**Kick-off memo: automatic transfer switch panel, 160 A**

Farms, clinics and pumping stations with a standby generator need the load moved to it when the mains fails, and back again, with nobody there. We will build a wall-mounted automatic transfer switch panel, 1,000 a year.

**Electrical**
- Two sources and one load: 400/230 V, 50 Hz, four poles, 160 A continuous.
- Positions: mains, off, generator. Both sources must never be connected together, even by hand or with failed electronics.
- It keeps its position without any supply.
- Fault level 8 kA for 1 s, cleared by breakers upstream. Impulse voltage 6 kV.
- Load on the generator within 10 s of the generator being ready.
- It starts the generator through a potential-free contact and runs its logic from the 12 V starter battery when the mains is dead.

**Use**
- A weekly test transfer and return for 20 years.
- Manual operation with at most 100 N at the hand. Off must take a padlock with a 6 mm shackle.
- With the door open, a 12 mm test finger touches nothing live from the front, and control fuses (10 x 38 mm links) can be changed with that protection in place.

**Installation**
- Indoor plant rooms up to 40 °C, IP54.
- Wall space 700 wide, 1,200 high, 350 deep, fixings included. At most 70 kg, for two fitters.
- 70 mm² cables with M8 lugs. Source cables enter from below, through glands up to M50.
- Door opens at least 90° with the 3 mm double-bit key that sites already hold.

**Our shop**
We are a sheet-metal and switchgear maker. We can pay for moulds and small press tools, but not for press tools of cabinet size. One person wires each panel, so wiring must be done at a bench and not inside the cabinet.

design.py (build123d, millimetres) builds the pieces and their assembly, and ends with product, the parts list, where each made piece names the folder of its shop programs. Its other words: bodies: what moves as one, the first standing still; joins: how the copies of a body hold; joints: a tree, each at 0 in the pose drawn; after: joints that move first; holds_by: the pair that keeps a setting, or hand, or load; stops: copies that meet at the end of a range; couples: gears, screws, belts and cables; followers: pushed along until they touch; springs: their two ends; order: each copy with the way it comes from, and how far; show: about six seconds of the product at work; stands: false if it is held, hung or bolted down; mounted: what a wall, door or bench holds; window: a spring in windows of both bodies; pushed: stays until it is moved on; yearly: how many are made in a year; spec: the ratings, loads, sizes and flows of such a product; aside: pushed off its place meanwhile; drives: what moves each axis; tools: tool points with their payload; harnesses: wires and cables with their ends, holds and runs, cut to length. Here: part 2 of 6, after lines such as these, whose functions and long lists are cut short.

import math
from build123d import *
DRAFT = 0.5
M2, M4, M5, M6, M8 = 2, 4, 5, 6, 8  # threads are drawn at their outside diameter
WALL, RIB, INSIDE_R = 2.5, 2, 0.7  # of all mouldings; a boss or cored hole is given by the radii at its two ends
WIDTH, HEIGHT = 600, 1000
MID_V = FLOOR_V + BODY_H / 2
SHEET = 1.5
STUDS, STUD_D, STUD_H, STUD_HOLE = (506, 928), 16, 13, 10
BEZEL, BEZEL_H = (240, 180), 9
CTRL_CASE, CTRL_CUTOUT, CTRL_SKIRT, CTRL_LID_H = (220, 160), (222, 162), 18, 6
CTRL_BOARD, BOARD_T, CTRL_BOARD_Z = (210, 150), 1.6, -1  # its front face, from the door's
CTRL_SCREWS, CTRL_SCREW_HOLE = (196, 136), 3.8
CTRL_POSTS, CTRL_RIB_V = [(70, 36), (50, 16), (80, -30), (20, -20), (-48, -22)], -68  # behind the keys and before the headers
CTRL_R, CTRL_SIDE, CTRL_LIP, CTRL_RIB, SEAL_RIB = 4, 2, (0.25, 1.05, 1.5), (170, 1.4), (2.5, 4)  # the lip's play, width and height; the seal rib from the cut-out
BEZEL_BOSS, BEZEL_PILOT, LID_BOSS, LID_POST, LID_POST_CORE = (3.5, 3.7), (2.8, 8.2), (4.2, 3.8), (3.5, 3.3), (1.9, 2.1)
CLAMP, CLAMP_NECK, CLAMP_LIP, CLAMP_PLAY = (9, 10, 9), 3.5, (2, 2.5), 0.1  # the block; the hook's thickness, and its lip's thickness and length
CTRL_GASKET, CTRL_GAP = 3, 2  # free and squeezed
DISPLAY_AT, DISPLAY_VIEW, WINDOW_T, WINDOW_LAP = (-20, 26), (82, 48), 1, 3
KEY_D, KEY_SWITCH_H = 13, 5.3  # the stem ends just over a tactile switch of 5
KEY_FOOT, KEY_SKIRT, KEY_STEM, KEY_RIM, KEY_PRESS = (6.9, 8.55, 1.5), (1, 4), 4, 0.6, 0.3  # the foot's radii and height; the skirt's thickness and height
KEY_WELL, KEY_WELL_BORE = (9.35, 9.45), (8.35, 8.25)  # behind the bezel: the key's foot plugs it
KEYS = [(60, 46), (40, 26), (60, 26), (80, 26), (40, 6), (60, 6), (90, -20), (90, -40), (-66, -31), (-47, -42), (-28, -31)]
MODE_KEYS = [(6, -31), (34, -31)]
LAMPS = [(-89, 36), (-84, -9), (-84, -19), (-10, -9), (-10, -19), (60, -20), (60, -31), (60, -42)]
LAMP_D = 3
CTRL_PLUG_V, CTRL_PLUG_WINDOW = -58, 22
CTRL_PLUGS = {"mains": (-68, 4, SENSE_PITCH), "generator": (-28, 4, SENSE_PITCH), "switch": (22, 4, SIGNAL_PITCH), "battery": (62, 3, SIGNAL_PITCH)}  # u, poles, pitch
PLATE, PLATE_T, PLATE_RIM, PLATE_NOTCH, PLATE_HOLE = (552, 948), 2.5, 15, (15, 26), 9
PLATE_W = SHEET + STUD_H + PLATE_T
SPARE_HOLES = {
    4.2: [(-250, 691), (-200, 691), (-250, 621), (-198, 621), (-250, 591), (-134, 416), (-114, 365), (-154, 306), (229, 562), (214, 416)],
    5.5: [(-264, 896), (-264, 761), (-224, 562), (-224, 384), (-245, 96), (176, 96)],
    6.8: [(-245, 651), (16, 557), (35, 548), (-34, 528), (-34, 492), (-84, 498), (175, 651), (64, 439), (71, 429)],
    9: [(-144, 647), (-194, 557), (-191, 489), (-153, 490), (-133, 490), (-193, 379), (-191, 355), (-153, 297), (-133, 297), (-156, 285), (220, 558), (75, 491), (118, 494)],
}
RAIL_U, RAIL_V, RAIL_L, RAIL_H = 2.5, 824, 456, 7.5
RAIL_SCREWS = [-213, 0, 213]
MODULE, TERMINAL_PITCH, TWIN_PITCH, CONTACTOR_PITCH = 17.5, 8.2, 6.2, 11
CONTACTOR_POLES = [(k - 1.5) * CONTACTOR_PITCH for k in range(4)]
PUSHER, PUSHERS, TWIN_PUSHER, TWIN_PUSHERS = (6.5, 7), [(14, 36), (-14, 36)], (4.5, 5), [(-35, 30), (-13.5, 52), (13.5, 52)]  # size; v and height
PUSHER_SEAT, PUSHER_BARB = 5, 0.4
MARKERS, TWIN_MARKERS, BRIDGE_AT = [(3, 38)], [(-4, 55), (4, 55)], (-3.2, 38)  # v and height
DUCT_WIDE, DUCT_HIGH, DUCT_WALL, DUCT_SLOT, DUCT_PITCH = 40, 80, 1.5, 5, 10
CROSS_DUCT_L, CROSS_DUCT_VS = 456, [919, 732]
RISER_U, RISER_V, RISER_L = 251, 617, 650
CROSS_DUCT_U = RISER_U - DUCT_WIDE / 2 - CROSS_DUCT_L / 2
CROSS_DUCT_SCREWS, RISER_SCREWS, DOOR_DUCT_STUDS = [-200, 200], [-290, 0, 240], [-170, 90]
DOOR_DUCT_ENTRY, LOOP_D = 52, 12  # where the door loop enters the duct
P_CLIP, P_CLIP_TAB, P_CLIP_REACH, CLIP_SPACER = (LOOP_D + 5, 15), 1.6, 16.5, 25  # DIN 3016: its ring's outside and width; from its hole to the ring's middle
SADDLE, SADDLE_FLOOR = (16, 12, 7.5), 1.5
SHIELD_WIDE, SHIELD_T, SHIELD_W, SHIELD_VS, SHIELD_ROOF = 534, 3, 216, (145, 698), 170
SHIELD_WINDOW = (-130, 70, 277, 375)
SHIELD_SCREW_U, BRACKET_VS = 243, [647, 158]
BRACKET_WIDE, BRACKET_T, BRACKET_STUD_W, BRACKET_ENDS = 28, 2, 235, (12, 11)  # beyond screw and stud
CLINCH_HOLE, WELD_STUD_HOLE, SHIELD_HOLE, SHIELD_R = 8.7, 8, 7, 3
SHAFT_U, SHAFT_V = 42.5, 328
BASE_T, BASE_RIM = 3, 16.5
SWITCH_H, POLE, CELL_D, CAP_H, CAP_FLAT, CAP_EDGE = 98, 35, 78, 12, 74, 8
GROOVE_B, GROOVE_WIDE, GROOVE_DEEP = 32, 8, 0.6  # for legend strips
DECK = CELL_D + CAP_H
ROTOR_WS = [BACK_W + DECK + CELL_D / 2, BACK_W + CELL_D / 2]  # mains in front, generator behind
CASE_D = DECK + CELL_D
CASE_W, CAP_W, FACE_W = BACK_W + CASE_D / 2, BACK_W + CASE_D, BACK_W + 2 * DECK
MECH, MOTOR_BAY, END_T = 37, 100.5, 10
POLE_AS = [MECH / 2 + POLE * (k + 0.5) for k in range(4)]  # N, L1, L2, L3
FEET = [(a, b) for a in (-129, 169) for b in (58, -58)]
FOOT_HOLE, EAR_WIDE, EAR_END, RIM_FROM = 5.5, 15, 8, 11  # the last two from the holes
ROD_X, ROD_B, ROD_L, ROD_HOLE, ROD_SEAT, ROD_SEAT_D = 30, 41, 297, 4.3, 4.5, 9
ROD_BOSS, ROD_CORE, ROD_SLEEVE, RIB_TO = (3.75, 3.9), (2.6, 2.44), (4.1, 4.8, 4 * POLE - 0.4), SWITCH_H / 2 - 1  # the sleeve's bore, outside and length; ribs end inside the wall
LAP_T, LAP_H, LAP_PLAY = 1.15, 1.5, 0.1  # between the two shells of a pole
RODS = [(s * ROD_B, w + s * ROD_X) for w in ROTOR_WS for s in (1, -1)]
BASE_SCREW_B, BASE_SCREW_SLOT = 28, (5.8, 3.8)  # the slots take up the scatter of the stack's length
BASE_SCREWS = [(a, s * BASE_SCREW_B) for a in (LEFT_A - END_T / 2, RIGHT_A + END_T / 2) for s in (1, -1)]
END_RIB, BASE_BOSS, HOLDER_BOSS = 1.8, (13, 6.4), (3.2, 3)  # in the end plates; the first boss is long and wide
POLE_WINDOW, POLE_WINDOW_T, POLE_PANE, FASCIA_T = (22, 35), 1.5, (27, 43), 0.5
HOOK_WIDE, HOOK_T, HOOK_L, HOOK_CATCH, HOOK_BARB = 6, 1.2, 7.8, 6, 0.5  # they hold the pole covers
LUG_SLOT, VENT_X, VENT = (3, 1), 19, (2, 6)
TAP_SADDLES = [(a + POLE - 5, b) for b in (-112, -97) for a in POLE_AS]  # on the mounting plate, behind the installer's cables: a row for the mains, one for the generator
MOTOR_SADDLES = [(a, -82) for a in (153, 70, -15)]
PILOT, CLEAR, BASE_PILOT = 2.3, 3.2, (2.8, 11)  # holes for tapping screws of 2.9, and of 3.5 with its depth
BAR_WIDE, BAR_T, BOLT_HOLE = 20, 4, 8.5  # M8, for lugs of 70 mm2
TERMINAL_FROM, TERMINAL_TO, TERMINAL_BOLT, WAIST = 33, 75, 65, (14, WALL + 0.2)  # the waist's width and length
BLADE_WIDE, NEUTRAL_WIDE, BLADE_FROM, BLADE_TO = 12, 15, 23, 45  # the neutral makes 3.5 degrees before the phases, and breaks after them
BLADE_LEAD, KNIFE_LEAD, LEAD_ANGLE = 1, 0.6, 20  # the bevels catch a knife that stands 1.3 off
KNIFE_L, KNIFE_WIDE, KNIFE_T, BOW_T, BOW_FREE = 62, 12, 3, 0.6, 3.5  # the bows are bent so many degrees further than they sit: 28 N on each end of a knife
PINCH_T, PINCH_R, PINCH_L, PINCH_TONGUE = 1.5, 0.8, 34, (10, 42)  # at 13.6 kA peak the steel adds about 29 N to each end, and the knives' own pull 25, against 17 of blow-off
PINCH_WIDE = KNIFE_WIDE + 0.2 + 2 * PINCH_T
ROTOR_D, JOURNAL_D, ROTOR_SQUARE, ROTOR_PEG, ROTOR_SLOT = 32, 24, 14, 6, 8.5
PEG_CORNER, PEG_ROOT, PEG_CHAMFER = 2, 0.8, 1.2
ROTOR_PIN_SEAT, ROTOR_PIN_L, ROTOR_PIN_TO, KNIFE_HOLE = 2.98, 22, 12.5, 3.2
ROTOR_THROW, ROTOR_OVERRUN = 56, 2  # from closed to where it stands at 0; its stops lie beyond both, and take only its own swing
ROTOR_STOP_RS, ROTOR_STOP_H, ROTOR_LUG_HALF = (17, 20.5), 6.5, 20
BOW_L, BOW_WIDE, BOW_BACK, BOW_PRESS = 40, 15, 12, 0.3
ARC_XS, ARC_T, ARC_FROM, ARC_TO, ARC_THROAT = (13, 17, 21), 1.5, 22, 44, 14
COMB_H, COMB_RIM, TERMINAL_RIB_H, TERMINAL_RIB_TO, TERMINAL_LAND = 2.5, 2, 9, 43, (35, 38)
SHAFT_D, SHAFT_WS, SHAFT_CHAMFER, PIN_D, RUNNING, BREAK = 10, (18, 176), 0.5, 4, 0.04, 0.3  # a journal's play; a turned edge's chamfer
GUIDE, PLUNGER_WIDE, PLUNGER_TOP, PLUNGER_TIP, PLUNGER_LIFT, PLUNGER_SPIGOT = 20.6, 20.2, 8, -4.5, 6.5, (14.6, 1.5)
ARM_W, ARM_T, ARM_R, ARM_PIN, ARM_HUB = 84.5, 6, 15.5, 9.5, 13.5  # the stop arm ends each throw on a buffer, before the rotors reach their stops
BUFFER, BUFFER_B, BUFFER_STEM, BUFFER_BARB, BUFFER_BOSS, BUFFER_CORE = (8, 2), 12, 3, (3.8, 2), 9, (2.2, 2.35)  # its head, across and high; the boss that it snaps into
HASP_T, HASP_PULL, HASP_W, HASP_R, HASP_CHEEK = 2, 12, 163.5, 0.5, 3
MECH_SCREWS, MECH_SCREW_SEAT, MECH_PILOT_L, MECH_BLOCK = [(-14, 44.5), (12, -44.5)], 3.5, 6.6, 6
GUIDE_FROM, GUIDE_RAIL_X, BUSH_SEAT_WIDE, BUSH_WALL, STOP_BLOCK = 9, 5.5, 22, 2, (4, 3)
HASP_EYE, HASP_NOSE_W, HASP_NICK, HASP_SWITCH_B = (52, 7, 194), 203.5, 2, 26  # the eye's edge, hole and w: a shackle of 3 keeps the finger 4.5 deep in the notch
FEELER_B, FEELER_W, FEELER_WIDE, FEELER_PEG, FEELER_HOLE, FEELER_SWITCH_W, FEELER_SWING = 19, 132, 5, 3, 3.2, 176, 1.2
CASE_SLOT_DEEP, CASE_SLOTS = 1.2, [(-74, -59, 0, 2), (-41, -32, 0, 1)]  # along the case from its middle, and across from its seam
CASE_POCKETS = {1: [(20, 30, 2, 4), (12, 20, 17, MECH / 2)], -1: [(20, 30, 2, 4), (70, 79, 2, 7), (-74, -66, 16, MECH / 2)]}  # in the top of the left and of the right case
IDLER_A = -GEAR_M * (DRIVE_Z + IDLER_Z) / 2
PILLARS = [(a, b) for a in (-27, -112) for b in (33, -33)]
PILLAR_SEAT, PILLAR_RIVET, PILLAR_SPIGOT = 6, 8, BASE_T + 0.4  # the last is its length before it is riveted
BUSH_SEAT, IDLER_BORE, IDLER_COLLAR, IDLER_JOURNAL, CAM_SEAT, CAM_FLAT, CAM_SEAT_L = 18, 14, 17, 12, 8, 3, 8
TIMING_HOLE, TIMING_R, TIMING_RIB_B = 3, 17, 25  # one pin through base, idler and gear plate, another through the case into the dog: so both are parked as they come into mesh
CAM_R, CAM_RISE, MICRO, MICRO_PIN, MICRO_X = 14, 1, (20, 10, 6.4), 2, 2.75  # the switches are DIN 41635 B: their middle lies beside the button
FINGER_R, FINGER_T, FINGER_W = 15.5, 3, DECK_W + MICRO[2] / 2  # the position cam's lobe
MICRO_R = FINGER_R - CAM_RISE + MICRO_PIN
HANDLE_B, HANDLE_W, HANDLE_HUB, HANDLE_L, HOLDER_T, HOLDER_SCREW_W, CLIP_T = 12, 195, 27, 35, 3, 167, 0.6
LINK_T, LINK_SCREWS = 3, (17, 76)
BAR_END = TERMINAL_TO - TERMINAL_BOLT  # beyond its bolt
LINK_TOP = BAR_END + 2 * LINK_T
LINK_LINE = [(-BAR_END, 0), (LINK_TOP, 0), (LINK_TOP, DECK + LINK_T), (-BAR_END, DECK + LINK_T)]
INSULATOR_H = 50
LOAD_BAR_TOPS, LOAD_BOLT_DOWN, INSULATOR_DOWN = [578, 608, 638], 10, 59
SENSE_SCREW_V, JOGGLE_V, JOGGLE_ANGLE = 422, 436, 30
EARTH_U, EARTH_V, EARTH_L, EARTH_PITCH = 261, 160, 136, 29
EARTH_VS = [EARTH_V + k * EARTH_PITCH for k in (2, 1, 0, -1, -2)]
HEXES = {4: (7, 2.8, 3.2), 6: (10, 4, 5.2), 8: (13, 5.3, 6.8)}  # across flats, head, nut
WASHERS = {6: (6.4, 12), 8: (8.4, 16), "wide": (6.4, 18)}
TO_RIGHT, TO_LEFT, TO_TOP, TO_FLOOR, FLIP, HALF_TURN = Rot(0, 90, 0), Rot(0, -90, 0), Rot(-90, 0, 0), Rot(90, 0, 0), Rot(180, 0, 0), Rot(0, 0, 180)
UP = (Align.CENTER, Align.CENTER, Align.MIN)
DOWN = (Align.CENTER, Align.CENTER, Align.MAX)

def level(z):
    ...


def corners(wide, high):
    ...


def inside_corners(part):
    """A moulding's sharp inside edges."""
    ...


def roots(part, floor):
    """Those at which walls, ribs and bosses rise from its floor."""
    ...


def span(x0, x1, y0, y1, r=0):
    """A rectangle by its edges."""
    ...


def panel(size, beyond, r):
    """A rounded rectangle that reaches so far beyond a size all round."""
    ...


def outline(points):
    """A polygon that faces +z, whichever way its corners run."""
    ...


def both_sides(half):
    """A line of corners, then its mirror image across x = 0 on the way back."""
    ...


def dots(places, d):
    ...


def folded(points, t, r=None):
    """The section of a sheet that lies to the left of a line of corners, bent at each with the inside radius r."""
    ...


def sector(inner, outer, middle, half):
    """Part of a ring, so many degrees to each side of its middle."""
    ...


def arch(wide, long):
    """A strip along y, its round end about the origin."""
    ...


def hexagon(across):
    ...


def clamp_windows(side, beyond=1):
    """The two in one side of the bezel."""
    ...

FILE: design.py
def make_controller_bezel():
    under, (pilot, pilot_l) = BEZEL_H - WALL, BEZEL_PILOT
    with BuildPart() as p:
        extrude(panel(BEZEL, 0, CTRL_R), BEZEL_H, taper=2)
        fillet(p.edges().group_by(Axis.Z)[-1], 1.5)
        extrude(panel(BEZEL, -WALL, 2), under, taper=2, mode=Mode.SUBTRACT)
        extrude(level(under) * panel(CTRL_CUTOUT, SEAL_RIB[1], SEAL_RIB[1]), CTRL_GAP - under, taper=1)  # the rib that presses the gasket on the door
        extrude(level(CTRL_GAP) * panel(CTRL_CUTOUT, SEAL_RIB[0], SEAL_RIB[0]), under - CTRL_GAP, taper=1, mode=Mode.SUBTRACT)
        extrude(level(under) * panel(CTRL_CASE, 0, CTRL_R), -under - CTRL_SKIRT, taper=DRAFT)
        extrude(level(-CTRL_SKIRT) * panel(CTRL_CASE, -CTRL_SIDE, CTRL_R - CTRL_SIDE), under + CTRL_SKIRT, taper=DRAFT, mode=Mode.SUBTRACT)
        with BuildSketch(level(under)):
            with Locations((0, CTRL_RIB_V)):
                Rectangle(*CTRL_RIB)
        extrude(amount=CTRL_BOARD_Z - under, taper=1)
        with Locations(*[(u, v, CTRL_BOARD_Z) for u, v in corners(*CTRL_SCREWS)]):
            Cone(*BEZEL_BOSS, under - CTRL_BOARD_Z, align=UP)
            Cylinder(pilot / 2, pilot_l, align=UP, mode=Mode.SUBTRACT)
        fillet(roots(p.part, under), INSIDE_R)
        with Locations(*[(u, v, CTRL_BOARD_Z) for u, v in KEYS + MODE_KEYS]):
            Cone(*KEY_WELL, under - CTRL_BOARD_Z, align=UP)
            Cone(*KEY_WELL_BORE, under - CTRL_BOARD_Z, align=UP, mode=Mode.SUBTRACT)
        with BuildSketch(level(under)):
            add(dots(KEYS + MODE_KEYS, KEY_D + 0.5))
            add(dots(LAMPS, LAMP_D))
            with Locations(DISPLAY_AT):
                RectangleRounded(*DISPLAY_VIEW, 1)
        extrude(amount=WALL, mode=Mode.SUBTRACT)
        extrude(Pos(*DISPLAY_AT, BEZEL_H) * panel(DISPLAY_VIEW, WINDOW_LAP + 0.2, 2), -WINDOW_T, mode=Mode.SUBTRACT)
        add([clamp_windows(1), clamp_windows(-1)], mode=Mode.SUBTRACT)
    return p.part


def make_controller_lid():
    """Its rim is z = 0 and its lip enters the bezel. Four posts press the board on the bezel's bosses, and five back up the keys."""
    post, floor, (play, wide, lip) = CTRL_SKIRT + CTRL_BOARD_Z - BOARD_T, WALL - CTRL_LID_H, CTRL_LIP
    with BuildPart() as p:
        extrude(panel(CTRL_CASE, 0, CTRL_R), -CTRL_LID_H, taper=1)
        fillet(p.edges().group_by(Axis.Z)[0], 2)
        extrude(panel(CTRL_CASE, -CTRL_SIDE - play, 2), lip, taper=2)
        extrude(level(lip) * panel(CTRL_CASE, -CTRL_SIDE - play - wide, 1), floor - lip, taper=1, mode=Mode.SUBTRACT)
        with Locations(*[(u, v, -CTRL_LID_H) for u, v in corners(*CTRL_SCREWS)]):
            Cone(*LID_BOSS, CTRL_LID_H + post, align=UP)
            Cone(CTRL_SCREW_HOLE / 2 + 0.3, CTRL_SCREW_HOLE / 2, CTRL_LID_H + post, align=UP, mode=Mode.SUBTRACT)
        with Locations(*[(u, v, floor) for u, v in CTRL_POSTS]):
            Cone(*LID_POST, post - floor, align=UP)
            Cone(*LID_POST_CORE, post - floor, align=UP, mode=Mode.SUBTRACT)
        fillet(roots(p.part, floor), INSIDE_R)
        for u, poles, pitch in CTRL_PLUGS.values():
            with BuildSketch(level(-CTRL_LID_H)):
                with Locations((u, CTRL_PLUG_V)):
                    RectangleRounded(poles * pitch + 4, CTRL_PLUG_WINDOW, 1)
            extrude(amount=WALL, mode=Mode.SUBTRACT)
    return p.part


def make_controller_board():
    with BuildPart() as p:
        with BuildSketch():
            RectangleRounded(*CTRL_BOARD, 2)
        extrude(amount=BOARD_T)
        extrude(dots(corners(*CTRL_SCREWS), CTRL_SCREW_HOLE), BOARD_T, mode=Mode.SUBTRACT)
    return p.part


def make_controller_gasket():
    with BuildPart() as p:
        with BuildSketch():
            add(panel(BEZEL, -WALL - 0.5, 2))
            RectangleRounded(*CTRL_CUTOUT, 2, mode=Mode.SUBTRACT)
        extrude(amount=CTRL_GASKET)
    return p.part


def make_controller_clamp(hole=M4):
    """Hooks into a window of the closed controller, whose rear edge is the origin; its screw bears on the door and draws the bezel onto it.

    hole: moulded at the core size.
    """
    (long, wide, high), (lip, lip_l), inside = CLAMP, CLAMP_LIP, -CTRL_SIDE - CLAMP_PLAY
    with BuildPart() as p:
        for x0, x1, deep in ((-CLAMP_PLAY, long, high), (inside - lip, long, CLAMP_NECK), (inside - lip, inside, CLAMP_NECK + lip_l)):
            extrude(level(CLAMP_NECK) * span(x0, x1, -wide / 2, wide / 2), -deep, taper=DRAFT)
        with Locations((long / 2, 0)):
            Hole(hole / 2)
    return p.part


def make_key():
    """A silicone key. Its foot seals in the bezel's well and stays there while the skirt rolls in and the stem presses the switch under it."""
    under, r = BEZEL_H - WALL - CTRL_BOARD_Z, KEY_D / 2
    top, (inner, outer, seal), (t, skirt) = under + WALL + 1, KEY_FOOT, KEY_SKIRT
    hollow = [(0, KEY_SWITCH_H), (KEY_STEM / 2, KEY_SWITCH_H), (KEY_STEM / 2 + 0.2, top - WALL), (r - 1.8, top - WALL), (r - 1.5, skirt)]
    foot = [(r - KEY_RIM, skirt), (inner, seal), (inner, -KEY_PRESS), (outer, -KEY_PRESS), (outer, seal), (inner + t, seal), (r + KEY_RIM, skirt)]
    head = [(r + KEY_RIM, under), (r, under), (r, top - KEY_RIM), (r - KEY_RIM, top), (0, top)]
    with BuildPart() as p:
        revolve(Plane.XZ * outline(hollow + foot + head), Axis.Z)
    return p.part


def make_display():
    with BuildPart() as p:
        Box(DISPLAY_VIEW[0] + 10, DISPLAY_VIEW[1] + 10, 7, align=UP)
    return p.part


def make_display_window():
    with BuildPart() as p:
        extrude(panel(DISPLAY_VIEW, WINDOW_LAP, 2), -WINDOW_T)
    return p.part


def make_light_pipe():
    with BuildPart() as p:
        Cylinder(LAMP_D / 2 + 0.04, 8, align=DOWN)
        Cylinder(1.9, 0.6, align=UP)
    return p.part


# ================================================================ Mounting plate and what it carries

RAIL_SCREW_PLACES = [(RAIL_U + u, RAIL_V) for u in RAIL_SCREWS]
DUCT_SCREW_PLACES = [(CROSS_DUCT_U + u, v) for v in CROSS_DUCT_VS for u in CROSS_DUCT_SCREWS] + [(RISER_U, RISER_V + v) for v in RISER_SCREWS]
FOOT_PLACES, BASE_SCREW_PLACES, SADDLE_PLACES = [[(SHAFT_U + a, SHAFT_V + b) for a, b in places] for places in (FEET, BASE_SCREWS, TAP_SADDLES + MOTOR_SADDLES)]
INSULATOR_PLACES = [(SHAFT_U + a, top - INSULATOR_DOWN) for a, top in zip(POLE_AS[1:], LOAD_BAR_TOPS)]
LOAD_BOLT_PLACES = [(SHAFT_U + a, top - LOAD_BOLT_DOWN) for a, top in zip(POLE_AS[1:], LOAD_BAR_TOPS)]
STUD_PLACES = [(u, MID_V + v) for u, v in corners(*STUDS)]


def make_mounting_plate():
    """Its front face is z = 0; the long edges are folded forward."""
    (wide, high), (notch_u, notch_v) = PLATE, PLATE_NOTCH
    clear = STUD_PLACES + INSULATOR_PLACES + BASE_SCREW_PLACES + [(EARTH_U, v) for v in EARTH_VS[::4]]
    tapped = [(M4, DUCT_SCREW_PLACES + SADDLE_PLACES), (M5, RAIL_SCREW_PLACES + FOOT_PLACES)]
    with BuildPart() as p:
        extrude(Plane.XZ * folded(both_sides([(-wide / 2, PLATE_RIM - PLATE_T), (-wide / 2, -PLATE_T)]), PLATE_T), high / 2, both=True)
        with Locations(*corners(wide, high)):  # they let socket cap screws and their key through to the wall holes
            Box(2 * notch_u, 2 * notch_v, 2 * PLATE_RIM, mode=Mode.SUBTRACT)
        for d, places in [(PLATE_HOLE, clear), *tapped, *SPARE_HOLES.items()]:
            extrude(dots([(u, v - MID_V) for u, v in places], d), -PLATE_T, mode=Mode.SUBTRACT)
    return p.part


def make_rail():
    """DIN rail, IEC 60715."""
    with BuildPart() as p:
        extrude(Plane.YZ * folded(both_sides([(-17.5, RAIL_H - 1), (-13.5, RAIL_H - 1), (-13.5, 0)]), 1, 0.8), RAIL_L / 2, both=True)
        extrude(dots([(u, 0) for u in RAIL_SCREWS], 5.3), 1, mode=Mode.SUBTRACT)
    return p.part


def rail_section(front):
    """A device's side view: its front from top to bottom, and a DIN foot with a fixed hook above and a sprung catch below."""
    foot = [(-17.65, -4), (-16.4, -1.7), (-16.4, -1.2), (-17.65, -1.2), (-17.65, 0), (17.65, 0), (17.65, -1.2), (16, -1.2), (16, -4)]
    return Plane.YZ * outline([(front[0][0], -4), *front, (front[-1][0], -4), *foot])


def make_fuse_holder(poles=1):
    """Modular holder for 10 x 38 links."""
    row = [(k - (poles - 1) / 2) * MODULE for k in range(poles)]
    with BuildPart() as p:
        extrude(rail_section(both_sides([(40, 42), (22.5, 42), (22.5, 59)])), poles * MODULE / 2 - 0.1, both=True)
        extrude(level(42) * dots([(u, s * 31.5) for u in row for s in (1, -1)], 6), -8, mode=Mode.SUBTRACT)
        with Locations(*[(u, -7.5, 59) for u in row]):
            Box(14.5, 28, 30, align=DOWN, mode=Mode.SUBTRACT)
        with Locations(*[(u, s * 40, 25) for u in row for s in (1, -1)]):
            Box(8, 4, 9, mode=Mode.SUBTRACT)
    return p.part


def make_fuse_carrier(fields=((-13, -2),), deep=0.5):
    """fields: the sunk ones in its face, from and to."""
    with BuildPart() as p:
        extrude(Plane.YZ * outline([(-21.4, 29), (4.5, 29), (4.5, 59), (6.4, 62), (3, 62), (0, 60), (-21.4, 60)]), 7.2, both=True)
        for field in fields:
            extrude(level(60) * span(-5.5, 5.5, *field), -deep, mode=Mode.SUBTRACT)
    return p.part


def make_twin_fuse_carrier():
    """A rib crosses its face."""
    return make_fuse_carrier(((-20, -12), (-10, -2)), 2)


def pusher_body(wide, high, play=0):
    """With a barb at each side of its foot; with play, the room for it."""
    y = (high + play) / 2
    side = [(y, 1.5), (y, 1.5 - PUSHER_SEAT), (y + PUSHER_BARB, 1.5 - PUSHER_SEAT), (y, -PUSHER_SEAT)]
    with BuildPart() as p:
        extrude(Plane.YZ * outline(both_sides(side)), (wide + play) / 2, both=True)
    return p.part


def make_contactor():
    with BuildPart() as p:
        extrude(rail_section(both_sides([(40, 36), (35, 36), (35, 62), (20, 62), (19, 76)])), 22.5, both=True)
        extrude(level(62) * dots([(u, s * 27) for u in CONTACTOR_POLES for s in (1, -1)], 7), -7, mode=Mode.SUBTRACT)
        with Locations(*[(u, s * 35, 48) for u in CONTACTOR_POLES for s in (1, -1)]):
            Box(7.5, 4, 8, mode=Mode.SUBTRACT)
        for v, high in ((0, 16), (15, 2)):  # the carrier's windows, and slots for an auxiliary block
            with Locations(*[(u, v, 76) for u in CONTACTOR_POLES]):
                add(pusher_body(PUSHER[0], high, play=0.1), mode=Mode.SUBTRACT)
    return p.part


def make_relay_socket():
    """With the lever that holds the relay in."""
    front = [(38, 34), (28, 34), (28, 48), (9, 48), (9, 66), (1, 68), (1, 31), (-29, 31), (-29, 28), (-40, 28)]
    with BuildPart() as p:
        extrude(rail_section(front), 7.8, both=True)
        for v, z in ((33, 34), (21, 48), (-34.5, 28)):
            extrude(level(z) * dots([(-3.8, v), (3.8, v)], 5), -5, mode=Mode.SUBTRACT)
    return p.part


def make_relay():
    with BuildPart() as p:
        extrude(level(31) * span(-6.3, 6.3, -28, 1, 0.8), 26)
    return p.part


def make_battery_fuse():
    """Fuse terminal with a hinged 5 x 20 carrier."""
    with BuildPart() as p:
        extrude(rail_section([(40, 36), (22, 40), (20, 58), (-8, 58), (-10, 52), (-22, 52), (-24, 40), (-44, 34)]), 4, both=True)
        extrude(level(41) * dots([(0, 30), (0, -33)], 4.5), -9, mode=Mode.SUBTRACT)
    return p.part


def make_terminal_block():
    """Push-in terminal: the wires enter from the front, beside the pushers."""
    with BuildPart() as p:
        extrude(rail_section(both_sides([(29, 33), (27, 36), (6, 36), (6, 38)])), TERMINAL_PITCH / 2 - 0.05, both=True)
        extrude(level(36) * dots([(0, 22), (0, -22)], 6), -3, mode=Mode.SUBTRACT)
        with Locations(*[(0, v, z) for v, z in PUSHERS]):
            add(pusher_body(*PUSHER, play=0.1), mode=Mode.SUBTRACT)
        with Locations((0, *BRIDGE_AT)):
            Hole(1.5, 12)
    return p.part


def make_twin_terminal():
    """Double-deck push-in terminal."""
    with BuildPart() as p:
        extrude(rail_section([(30, 30), *both_sides([(26, 30), (25, 52), (9, 52), (9, 55)]), (-48, 30)]), TWIN_PITCH / 2 - 0.05, both=True)
        for v, z in ((-42, 30), (-20, 52), (20, 52)):
            extrude(level(z) * dots([(0, v)], 4.5), -3, mode=Mode.SUBTRACT)
        with Locations(*[(0, v, z) for v, z in TWIN_PUSHERS]):
            add(pusher_body(*TWIN_PUSHER, play=0.1), mode=Mode.SUBTRACT)
    return p.part


def make_pusher(wide, high):
    """What moves in the face of a terminal or contactor, with a slot for a screwdriver."""
    with BuildPart() as p:
        add(pusher_body(wide, high))
        with Locations(p.faces().sort_by(Axis.Z)[-1].center()):
            Box(wide - 1.6, 1.2, 2, mode=Mode.SUBTRACT)
    return p.part


def make_terminal_bridge():
    with BuildPart() as p:
        Box(2 * TERMINAL_PITCH - 0.6, 4.5, 2.5, align=UP)
        with GridLocations(TERMINAL_PITCH, 0, 2, 1):
            Cylinder(1.52, 10, align=DOWN)
    return p.part


def make_duct(length, high, holes, hole_d=4.5, gaps=(), more=()):
    """Slotted duct along x. gaps: (x, side, width) where fingers are broken out. more: holes off its middle."""
    half, t = DUCT_WIDE / 2, DUCT_WALL
    wall = [(half, 0), (half, high - 9), (half - 2, high - 7), (half - 2, high - 4.5), (half - 1.3, high - 4.5), (half - 2, high - t),
            (half - 2 - t, high - t), (half - 2 - t, high - 7.6), (half - t, high - 9.6), (half - t, t)]
    with BuildPart() as p:
        extrude(Plane.YZ * outline(both_sides(wall)), length / 2, both=True)
        with BuildSketch(level(14)):
            with GridLocations(DUCT_PITCH, 0, 2 * int(length / 2 / DUCT_PITCH - 0.5) + 1, 1):
                Rectangle(DUCT_SLOT, DUCT_WIDE)
            for x, side, wide in gaps:
                add(span(x - wide / 2, x + wide / 2, 0, side * half))
        extrude(amount=high, mode=Mode.SUBTRACT)
        extrude(dots([*[(x, 0) for x in holes], *more], hole_d), t, mode=Mode.SUBTRACT)
    return p.part


def make_duct_lid(length):
    half = DUCT_WIDE / 2
    with BuildPart() as p:
        edge = [(half, 0), (half, -6.5), (half - 1.2, -6.5), (half - 1.8, -4.55), (half - 1.2, -4.55), (half - 1.2, -DUCT_WALL)]
        extrude(Plane.YZ * outline(both_sides(edge)), length / 2, both=True)
    return p.part


def make_loop_clip():
    """A P-clip about its stud, the loom along x."""
    outside, wide = P_CLIP
    ring = [(-P_CLIP_REACH, outside / 2)]
    with BuildPart() as p:
        extrude(HALF_TURN * arch(wide, P_CLIP_REACH), P_CLIP_TAB)
        Hole(WASHERS[6][0] / 2)
        extrude(Plane.YZ * dots(ring, outside), wide / 2, both=True)
        extrude(Plane.YZ * dots(ring, LOOP_D), wide / 2, both=True, mode=Mode.SUBTRACT)
    return p.part


def make_clip_spacer():
    with BuildPart() as p:
        extrude(hexagon(HEXES[6][0]), CLIP_SPACER)
        Hole(M6 / 2)
    return p.part


def make_saddle():
    """A mount for a cable tie, which passes over the head of its screw."""
    long, wide, high = SADDLE
    with BuildPart() as p:
        extrude(panel((long, wide), 0, 2), high)
        with Locations((0, 0, high)):
            CounterBoreHole(2.2, 4.2, high - SADDLE_FLOOR)
        extrude(level(high - 1.2) * span(-2.5, 2.5, -wide, wide), -1.6, mode=Mode.SUBTRACT)
    return p.part


def make_earth_bar():
    with BuildPart() as p:
        with BuildSketch():
            Rectangle(BAR_WIDE, EARTH_L)
        extrude(amount=BAR_T)
        extrude(dots([(0, v - EARTH_V) for v in EARTH_VS], BOLT_HOLE), BAR_T, mode=Mode.SUBTRACT)
    return p.part


def load_bar_line(top):
    """From behind a rear upper terminal (the origin) up and forward onto its insulator."""
    start = SHAFT_V + TERMINAL_BOLT
    rise, knee = PLATE_W + INSULATOR_H - (ROTOR_WS[1] - 1.5 * BAR_T), JOGGLE_V - start
    return [(-BAR_END, 0), (knee, 0), (knee + rise / math.tan(math.radians(JOGGLE_ANGLE)), rise), (top - start, rise)]


def load_bar(top):
    line = load_bar_line(top)
    with BuildPart() as p:
        extrude(Plane.YZ * folded(line, BAR_T), BAR_WIDE / 2, both=True)
        with Locations((0, 0), *[(0, line[-1][0] - down) for down in (INSULATOR_DOWN, LOAD_BOLT_DOWN)]):
            Hole(BOLT_HOLE / 2)
        with Locations((0, SENSE_SCREW_V - SHAFT_V - TERMINAL_BOLT)):  # for a wire's lug
            Hole(M4 / 2)
    return p.part


def make_short_load_bar():
    return load_bar(LOAD_BAR_TOPS[0])


def make_middle_load_bar():
    return load_bar(LOAD_BAR_TOPS[1])


def make_long_load_bar():
    return load_bar(LOAD_BAR_TOPS[2])


def make_load_link():
    """A bridge from the front of a rear upper terminal (the origin) to the front of the one before it."""
    with BuildPart() as p:
        extrude(Plane.YZ * folded(LINK_LINE, LINK_T), BAR_WIDE / 2, both=True)
        Hole(BOLT_HOLE / 2)
        extrude(Plane.XZ.offset(-LINK_TOP) * dots([(0, z) for z in LINK_SCREWS], M4), LINK_T, mode=Mode.SUBTRACT)  # for wires' lugs
    return p.part


def make_insulator():
    with BuildPart() as p:
        Cylinder(11, INSULATOR_H, align=UP)
        extrude(level(8) * hexagon(25), INSULATOR_H - 16)
        with Locations((0, 0, 0), (0, 0, INSULATOR_H)):
            Cylinder(4, 28, mode=Mode.SUBTRACT)
    return p.part


def make_shield():
    """Its back is z = 0 and its lower edge y = 0; the top is folded back under the duct."""
    low, high = SHIELD_VS
    u0, u1, v0, v1 = SHIELD_WINDOW
    with BuildPart() as p:
        extrude(Plane.YZ * folded([(high - low, -SHIELD_ROOF), (high - low, SHIELD_T), (0, SHIELD_T)], SHIELD_T), SHIELD_WIDE / 2, both=True)
        fillet(p.edges().filter_by(Axis.Z).group_by(Axis.Y)[0], 2 * SHIELD_R)
        extrude(span(u0, u1, v0 - low, v1 - low, SHIELD_R), SHIELD_T, mode=Mode.SUBTRACT)
        extrude(dots([(s * SHIELD_SCREW_U, v - low) for s in (1, -1) for v in BRACKET_VS], SHIELD_HOLE), SHIELD_T, mode=Mode.SUBTRACT)
        notch = span(RISER_U - DUCT_WIDE / 2 - 2, SHIELD_WIDE, -2 * SHIELD_ROOF, PLATE_W + DUCT_HIGH + 2 - SHIELD_W, SHIELD_R)
        extrude(Plane.XZ.offset(low - high) * notch, SHIELD_T, mode=Mode.SUBTRACT)
    return p.part


def make_shield_bracket():
    """The side wall is x = 0, the shield's back z = 0."""
    reach, stud = WIDTH / 2 - SHEET - SHIELD_SCREW_U, BRACKET_STUD_W - SHIELD_W
    with BuildPart() as p:
        extrude(Plane.XZ * folded([(-reach - BRACKET_ENDS[0], -BRACKET_T), (0, -BRACKET_T), (0, stud + BRACKET_ENDS[1])], BRACKET_T), BRACKET_WIDE / 2, both=True)
        fillet(p.edges().filter_by(Axis.Z).group_by(Axis.X)[0], 4)
        extrude(dots([(-reach, 0)], CLINCH_HOLE), -BRACKET_T, mode=Mode.SUBTRACT)
        extrude(Plane.YZ * dots([(0, stud)], WELD_STUD_HOLE), -BRACKET_T, mode=Mode.SUBTRACT)
    return p.part


# ================================================================ Poles (z along the rotor, x toward the front)

def tub_outside(long, deep):
    with BuildPart() as p:
        with BuildSketch():
            Rectangle(long, SWITCH_H)
        extrude(amount=deep, taper=DRAFT)
    return p.part


def tub(long, deep):
    """A moulded half case, open at z = 0."""
    with BuildPart() as p:
        add(tub_outside(long, deep))
        with BuildSketch():
            RectangleRounded(long - 2 * WALL, SWITCH_H - 2 * WALL, 1)
        extrude(amount=deep - WALL, taper=DRAFT, mode=Mode.SUBTRACT)
    return p.part


def ribs(floor, top, *plans):
    """They rise with draft from a moulding's floor to the z of their top."""
    return [extrude(level(floor) * plan, top - floor, taper=DRAFT, mode=Mode.PRIVATE) for plan in plans]


def quarters(x0, x1, y0, y1):
    """A rectangle and its three mirror images."""
    return [span(sx * x0, sx * x1, sy * y0, sy * y1) for sx, sy in corners(2, 2)]


def shell_lap(side, play=0):
    """The inner part of a pole shell's rim, in its upper or lower half."""
    room = (CELL_D - 2 * WALL, SWITCH_H - 2 * WALL)
    with BuildSketch() as s:
        add(panel(room, LAP_T + play, 1 + LAP_T + play))
        add(panel(room, -play, 1 - play), mode=Mode.SUBTRACT)
        add(span(-CELL_D, CELL_D, side * (LAP_PLAY - play), side * SWITCH_H), mode=Mode.INTERSECT)
    return s.sketch


def make_pole_shell():
    """Two of these, face to face, are one pole's cell: the lip on each one's upper half laps into the other's lower half."""
    floor, top, front = POLE / 2 - WALL, SWITCH_H / 2, CELL_D / 2
    catch, inner = front + HOOK_CATCH + 0.05, top - HOOK_T
    hook = [(front - 1, top), (front + HOOK_L, top), (front + HOOK_L, inner + 0.2), (catch, inner - HOOK_BARB), (catch, inner), (front - 1, inner)]
    with BuildPart() as p:
        add(tub(CELL_D, POLE / 2))
        with Locations(*corners(2 * ROD_X, 2 * ROD_B)):
            Cone(*ROD_BOSS, floor, align=UP)
            Cone(*ROD_CORE, POLE / 2, align=UP, mode=Mode.SUBTRACT)
        add(ribs(floor, 0, *quarters(ROD_X - RIB / 2, ROD_X + RIB / 2, ROD_B + 3, RIB_TO)))  # tie the rods' bosses to the walls
        add(ribs(floor, floor - TERMINAL_RIB_H, *quarters(BAR_T / 2 + 0.05, BAR_T / 2 + RIB, TERMINAL_FROM, TERMINAL_RIB_TO)))
        add(ribs(floor, floor - COMB_H, *quarters(ARC_XS[0] - COMB_H, ARC_XS[-1] + COMB_H, ARC_FROM - COMB_RIM, RIB_TO)))  # combs for the arc plates
        with BuildSketch(level(floor)):  # the rotor's stops
            add([sector(*ROTOR_STOP_RS, way, 90 - ROTOR_THROW / 2 - ROTOR_OVERRUN - ROTOR_LUG_HALF) for way in (90, -90)])
        extrude(amount=-ROTOR_STOP_H, taper=1)
        fillet(inside_corners(p.part), INSIDE_R)
        add(ribs(floor, BAR_WIDE / 2 + 0.05, *[span(-BAR_T / 2 - 1, BAR_T / 2 + 1, *[s * y for y in TERMINAL_LAND]) for s in (1, -1)]))  # they keep the terminals from turning
        extrude(shell_lap(1), -LAP_H)
        extrude(shell_lap(-1, LAP_PLAY), LAP_H + LAP_PLAY, mode=Mode.SUBTRACT)
        with BuildSketch(level(floor)):
            for x in ARC_XS:
                add(quarters(x - ARC_T / 2 - 0.1, x + ARC_T / 2 + 0.1, ARC_FROM - 0.1, ARC_TO + 0.1))
        extrude(amount=-COMB_H, mode=Mode.SUBTRACT)
        with Locations(*corners(2 * VENT_X, SWITCH_H)):
            Box(VENT[0], 2 * WALL + 1, VENT[1], mode=Mode.SUBTRACT)
        for s in (1, -1):
            waist = span(-BAR_T / 2 - 0.15, BAR_T / 2 + 0.15, s * (top - WAIST[1]), s * (top + 1))
            extrude(level(-LAP_H) * waist, LAP_H + WAIST[0] / 2 + 0.05, taper=DRAFT, mode=Mode.SUBTRACT)
            extrude(outline([(x, s * y) for x, y in hook]), HOOK_WIDE / 2)
        extrude(level(-LAP_H) * span(front - 2 * WALL, front + 1, -POLE_WINDOW[1] / 2, POLE_WINDOW[1] / 2), LAP_H + POLE_WINDOW[0] / 2, taper=1, mode=Mode.SUBTRACT)
        Hole(JOURNAL_D / 2 + 0.15)
    return p.part


def knife_slots(way):
    """The halves of a rotor's two slots that open toward way * y."""
    with BuildPart() as p:
        for s in (1, -1):
            mouth = span(-PINCH_WIDE / 2 - 0.3, PINCH_WIDE / 2 + 0.3, s * (BAR_T / 2 - 0.4), s * (ROTOR_SLOT + 0.2))
            extrude(Plane.XZ.offset(-way * 20) * mouth, way * 20, taper=DRAFT)
    return p.part


def rotor_square(beyond=0):
    return panel((ROTOR_SQUARE, ROTOR_SQUARE), beyond, PEG_CORNER + beyond)

def peg_socket(deep):
    """The room for a rotor's peg, from its mouth at z = 0."""
    with BuildPart() as p:
        extrude(rotor_square(0.05), deep, taper=DRAFT)
        chamfer(p.edges().group_by(Axis.Z)[-1], PEG_CHAMFER)
        extrude(rotor_square(0.05 + PEG_ROOT), PEG_ROOT + 0.2, taper=45)
    return p.part


def rotor_moulding():
    drum = POLE / 2 - WALL - 0.25
    with BuildPart() as p:
        with BuildSketch() as s:  # the drum, with two lugs along it for the stops of both shells
            Circle(ROTOR_D / 2)
            add([sector(JOURNAL_D / 2, ROTOR_STOP_RS[1], way + ROTOR_THROW / 2, ROTOR_LUG_HALF) for way in (0, 180)])
            fillet([v for v in s.vertices() if math.hypot(v.X, v.Y) < ROTOR_STOP_RS[0] and abs(v.Y) > 0.1], PEG_ROOT)
        extrude(amount=drum - INSIDE_R, taper=1)
        Cone(ROTOR_D / 2 - 0.1, ROTOR_D / 2 - 0.4, drum, align=UP)
        mirror(about=Plane.XY)
        Cylinder(JOURNAL_D / 2, POLE - 0.1)
        extrude(level(POLE / 2 - 1) * rotor_square(), ROTOR_PEG + 1, taper=DRAFT)
        chamfer(p.edges().group_by(Axis.Z)[-1], PEG_CHAMFER)
        fillet(roots(p.part, POLE / 2 - 0.05), PEG_ROOT)
        add([Pos(0, 0, -POLE / 2) * peg_socket(ROTOR_PEG + 0.3), knife_slots(1), knife_slots(-1)], mode=Mode.SUBTRACT)
    return p.part


def make_rotor():
    """Carries two knives, their pinch plates and their springs on a dowel; its square peg drives from the next rotor or the bevel wheel."""
    with BuildPart() as p:
        add(rotor_moulding())
        with Locations((0, 0, ROTOR_PIN_TO)):
            Cylinder(ROTOR_PIN_SEAT / 2, POLE, align=DOWN, mode=Mode.SUBTRACT)
            Cone(1.45, 0, 0.87, align=UP, mode=Mode.SUBTRACT)  # the drill's point
    return p.part


def lead_in_run(deep):
    return deep / math.tan(math.radians(LEAD_ANGLE))


def knife_blank():
    with BuildPart() as p:
        with BuildSketch():
            RectangleRounded(KNIFE_WIDE, KNIFE_L, 2)
            Circle(KNIFE_HOLE / 2, mode=Mode.SUBTRACT)
        extrude(amount=KNIFE_T)
    return p.part


def make_moving_contact():
    """A knife, bevelled on both faces: one leads it onto the blades, the other clears the bends of its pinch plate."""
    x, run = KNIFE_WIDE / 2, lead_in_run(KNIFE_LEAD)
    with BuildPart() as p:
        add(knife_blank())
        extrude(Plane.XZ * outline(both_sides([(x - run, 0), (x, KNIFE_LEAD), (x, KNIFE_T - KNIFE_LEAD), (x - run, KNIFE_T)])), KNIFE_L, both=True, mode=Mode.INTERSECT)
    return p.part


def make_pinch_plate():
    """A steel channel over a knife's back, which is z = 0. The two of a pole close round the current, and a fault draws them together."""
    with BuildPart() as p:
        extrude(Plane.XZ * folded(both_sides([(PINCH_WIDE / 2, 0.1 - KNIFE_T), (PINCH_WIDE / 2, PINCH_T)]), PINCH_T, PINCH_R), PINCH_L / 2, both=True)
        extrude(panel(PINCH_TONGUE, 0, 1), PINCH_T)
        Hole(KNIFE_HOLE / 2)
    return p.part


def make_contact_spring():
    """A bow: its back lies in the rotor and its ends press pinch plate and knife on the fixed contacts."""
    crown = ROTOR_SLOT - BAR_T / 2 - KNIFE_T - PINCH_T
    with BuildPart() as p:
        extrude(Plane.YZ * folded(both_sides([(-BOW_L / 2, -BOW_PRESS), (-BOW_BACK / 2, crown - BOW_T)]), BOW_T, 10 * BOW_T), BOW_WIDE / 2, both=True)
        Hole(KNIFE_HOLE / 2)
    return p.part


def make_terminal():
    """Its waist lies in the cell's wall, and its slot crosses the fixed contact's."""
    top, lap = SWITCH_H / 2, (TERMINAL_FROM + BLADE_TO) / 2
    with BuildPart() as p:
        with BuildSketch():
            add(span(-BAR_WIDE / 2, BAR_WIDE / 2, TERMINAL_FROM, TERMINAL_TO, 2))
            add(span(-BAR_T / 2 - 0.05, BAR_T / 2 + 0.05, 0, lap), mode=Mode.SUBTRACT)
            for s in (1, -1):
                add(span(s * WAIST[0] / 2, s * BAR_WIDE, top - WAIST[1], top + 0.05), mode=Mode.SUBTRACT)
            with Locations((0, TERMINAL_BOLT)):
                Circle(BOLT_HOLE / 2, mode=Mode.SUBTRACT)
        extrude(amount=BAR_T / 2, both=True)
    return p.part


def blade_blank(wide):
    with BuildPart() as p:
        with BuildSketch():
            add(span(-wide / 2, wide / 2, BLADE_FROM, BLADE_TO, 1))
            add(span(-BAR_T / 2 - 0.05, BAR_T / 2 + 0.05, (TERMINAL_FROM + BLADE_TO) / 2, BLADE_TO), mode=Mode.SUBTRACT)
        extrude(amount=BAR_T / 2, both=True)
    return p.part


def blade(wide):
    """What the knives close on; its edges are bevelled to lead them on."""
    x, z, run = wide / 2, BAR_T / 2, lead_in_run(BLADE_LEAD)
    with BuildPart() as p:
        add(blade_blank(wide))
        extrude(Plane.XZ * outline(both_sides([(x - run, -z), (x, BLADE_LEAD - z), (x, z - BLADE_LEAD), (x - run, z)])), -BLADE_TO, mode=Mode.INTERSECT)
    return p.part


def make_fixed_contact():
    return blade(BLADE_WIDE)


def make_neutral_contact():
    return blade(NEUTRAL_WIDE)


def make_arc_plate():
    half = POLE / 2 - WALL - 0.1
    with BuildPart() as p:
        with BuildSketch():
            add(span(-half, half, ARC_FROM, ARC_TO, 0.8))
            add(outline(both_sides([(ARC_THROAT / 2, 0), (ARC_THROAT / 2, KNIFE_L / 2), (1, (KNIFE_L + ARC_THROAT) / 2 - 1)])), mode=Mode.SUBTRACT)
        extrude(amount=ARC_T / 2, both=True)
    return p.part


def cap_edge(inset=0, ledge=0):
    """Half of the switch's front, from the edge to the flat band, as (b, height over the cases)."""
    band = CAP_FLAT / 2 - inset / 2
    return [(SWITCH_H / 2 - inset, CAP_EDGE - inset), *[(band + 0.5, CAP_H - ledge - inset)] * (ledge > 0), (band, CAP_H - inset)]


def cap(long, inset=0, ledge=0):
    """The outside of a front cover, or with inset the room in it."""
    with BuildPart() as p:
        with BuildSketch():
            Rectangle(long - 0.2 - 2 * inset, SWITCH_H - 2 * inset)
        extrude(amount=CAP_H, taper=1)
        extrude(Plane.YZ * outline(both_sides([(SWITCH_H / 2 - inset, 0), *cap_edge(inset, ledge)])), long, both=True, mode=Mode.INTERSECT)
    return p.part


def legend_grooves():
    """Their section, as (b, height over the cases)."""
    with BuildSketch() as s:
        with Locations((GROOVE_B, CAP_H), (-GROOVE_B, CAP_H)):
            Rectangle(GROOVE_WIDE, 2 * GROOVE_DEEP)
    return s.sketch


def make_pole_cover():
    top, half = SWITCH_H / 2, HOOK_WIDE / 2 + 0.5
    with BuildPart() as p:
        add(cap(POLE))
        add(cap(POLE, WALL), mode=Mode.SUBTRACT)
        fillet(inside_corners(p.part), INSIDE_R)
        extrude(level(CAP_H) * panel(POLE_WINDOW, 0, INSIDE_R), -WALL, mode=Mode.SUBTRACT)
        extrude(Plane.YZ * legend_grooves(), POLE, both=True, mode=Mode.SUBTRACT)
        with Locations(*[(a, b, CAP_H) for s in (1, -1) for a, b in corners(POLE - 2 * LUG_SLOT[0], 2 * GROOVE_B + s * (GROOVE_WIDE - LUG_SLOT[1]))]):
            Box(*LUG_SLOT, WALL - 1, align=DOWN, mode=Mode.SUBTRACT)  # for the strips' lugs
        for s in (1, -1):  # ledges for the shells' hooks
            for deep, down in ((HOOK_T + 0.2, CAP_H), (HOOK_T + HOOK_BARB + 0.35, CAP_H - HOOK_CATCH)):
                extrude(level(CAP_H) * span(-half, half, s * (top - deep), s * (top + 1)), -down, taper=DRAFT, mode=Mode.SUBTRACT)
    return p.part


def make_pole_window():
    with BuildPart() as p:
        with BuildSketch():
            RectangleRounded(*POLE_PANE, 2)
        extrude(amount=-POLE_WINDOW_T)
    return p.part


def side_view(inset):
    """The switch's outline as seen along the rotors."""
    return outline([(CASE_D / 2 + h, b) for b, h in both_sides([(SWITCH_H / 2 - inset, inset - CASE_D), *cap_edge(inset)])])


def base_pilots():
    """The holes in an end plate's back for the base's screws."""
    with BuildPart() as p:
        extrude(Plane.YZ.offset(-CASE_D / 2) * dots([(s * BASE_SCREW_B, END_T / 2) for s in (1, -1)], BASE_PILOT[0]), BASE_PILOT[1])
    return p.part


def make_end_plate():
    """Closes the stack at either end: flat toward it at z = 0, ribbed outside."""
    back, high, (long, wide) = -CASE_D / 2, END_T - WALL, BASE_BOSS
    holder_screws = [(HOLDER_SCREW_W - CASE_W, s * HANDLE_B, WALL) for s in (1, -1)]
    rods = [Pos(w - CASE_W, 0) * turn * Pos(0, ROD_B) for _, w in RODS for turn in (Rot(), HALF_TURN)]
    with BuildPart() as p:
        extrude(level(END_T) * side_view(0), -END_T, taper=DRAFT)
        extrude(level(END_T) * side_view(WALL), -high, taper=DRAFT, mode=Mode.SUBTRACT)
        add(ribs(WALL, END_T, *[span(x - END_RIB / 2, x + END_RIB / 2, -RIB_TO, RIB_TO) for x in (-DECK / 2, 0, DECK / 2)]))
        add(ribs(WALL, END_T, *[span(back + 1, back + long, b - wide / 2, b + wide / 2, 1) for b in (BASE_SCREW_B, -BASE_SCREW_B)]))
        add(ribs(WALL, ROD_SEAT, *[rod * arch(ROD_SEAT_D, RIB_TO - ROD_B) for rod in rods]))  # under the nuts
        with Locations(*holder_screws):
            Cone(*HOLDER_BOSS, high, align=UP)
        fillet(inside_corners(p.part), INSIDE_R)
        with Locations(*rods):
            Hole(ROD_HOLE / 2)
        with Locations(*holder_screws):
            Cylinder(PILOT / 2, high, align=UP, mode=Mode.SUBTRACT)
        add(base_pilots(), mode=Mode.SUBTRACT)
        extrude(Plane((CASE_D / 2, 0, 0), (0, -1, 0)) * legend_grooves(), END_T, mode=Mode.SUBTRACT)
    return p.part


def make_switch_base():
    """A channel with four ears; its front face is z = 0. It holds the rear bushes of main shaft and idler at their gears' distance."""
    (left, foot_b), (right, _) = FEET[0], FEET[-1]
    edge = SWITCH_H / 2 + 2 * BASE_T
    with BuildPart() as p:
        section = folded(both_sides([(-edge, BASE_RIM - BASE_T), (-edge, -BASE_T)]), BASE_T)
        extrude(Plane.YZ.offset(left + RIM_FROM) * section, right - left - 2 * RIM_FROM)
        with BuildSketch():
            add(span(left, right, 2 - SWITCH_H / 2, SWITCH_H / 2 - 2))
            for a in (left, right):
                add(span(a - EAR_WIDE / 2, a + EAR_WIDE / 2, -foot_b - EAR_END, foot_b + EAR_END, 3))
        extrude(amount=-BASE_T)
        for places, d in ((FEET, FOOT_HOLE), ([(0, 0)], SHAFT_D + 2 * BUSH_WALL), ([(IDLER_A, 0)], BUSH_SEAT), ([(IDLER_A - TIMING_R, 0)], TIMING_HOLE)):
            extrude(dots(places, d), -BASE_T, mode=Mode.SUBTRACT)
        with BuildSketch():
            with Locations(*BASE_SCREWS):
                SlotOverall(*BASE_SCREW_SLOT)
        extrude(amount=-BASE_T, mode=Mode.SUBTRACT)
        with Locations(*[Pos(a, b, -BASE_T) * FLIP for a, b in PILLARS]):
            CounterSinkHole(PILLAR_SEAT / 2, PILLAR_RIVET / 2, counter_sink_angle=90)
    return p.part


# ================================================================ Mechanism

def cover_pilot(side, beyond=0):
    """The hole in a case for the cover's screw."""
    a, b = MECH_SCREWS[side < 0]
    with BuildPart() as p:
        extrude(Plane.YZ.offset(CASE_D / 2 + beyond) * dots([(side * b, abs(a))], PILOT), -MECH_PILOT_L - beyond)
    return p.part


def top_pockets(side, beyond=0):
    """The seats in a case's top for the hooks of auxiliary contacts and shrouds."""
    with BuildPart() as p:
        with BuildSketch(Plane.XZ.offset(-side * (SWITCH_H / 2 + beyond))):
            add([span(*pocket) for pocket in CASE_POCKETS[side]])
        extrude(amount=side * (CASE_SLOT_DEEP + beyond))
    return p.part


def rod_rib(x, y):
    """An angle round a tie rod, from the long wall to the end wall or to the plunger's guide."""
    away = ROD_CORE[0] + RIB
    to = CASE_D / 2 - 1 if abs(x) > DECK / 2 else (GUIDE + RIB) / 2
    sx, sy = math.copysign(1, x * (to - abs(x))), math.copysign(1, y)
    line = [(x - sx * away, sy * RIB_TO), (x - sx * away, y - sy * away), (math.copysign(to, x), y - sy * away)]
    return folded(line if sx == sy else line[::-1], RIB, 1)


# The microswitches in the left case, as seen from its open side, x toward the back: I, II, handle, hasp
CASE_SWITCHES = [*[Pos(CASE_W - FINGER_W, 0) * turn * Pos(0, MICRO_R) for turn in (Rot(), HALF_TURN)], Pos(CASE_W - FEELER_SWITCH_W, FEELER_B + FEELER_WIDE / 2 + MICRO_PIN),
                 Pos(CASE_W - HASP_W + MICRO_PIN - CAM_RISE, -HASP_SWITCH_B) * Rot(0, 0, -90)]
BUFFERS = [(ARM_W + ARM_T / 2 - CASE_W - 0.5, s * BUFFER_B) for s in (-1, 1)]  # in the right case: I, II
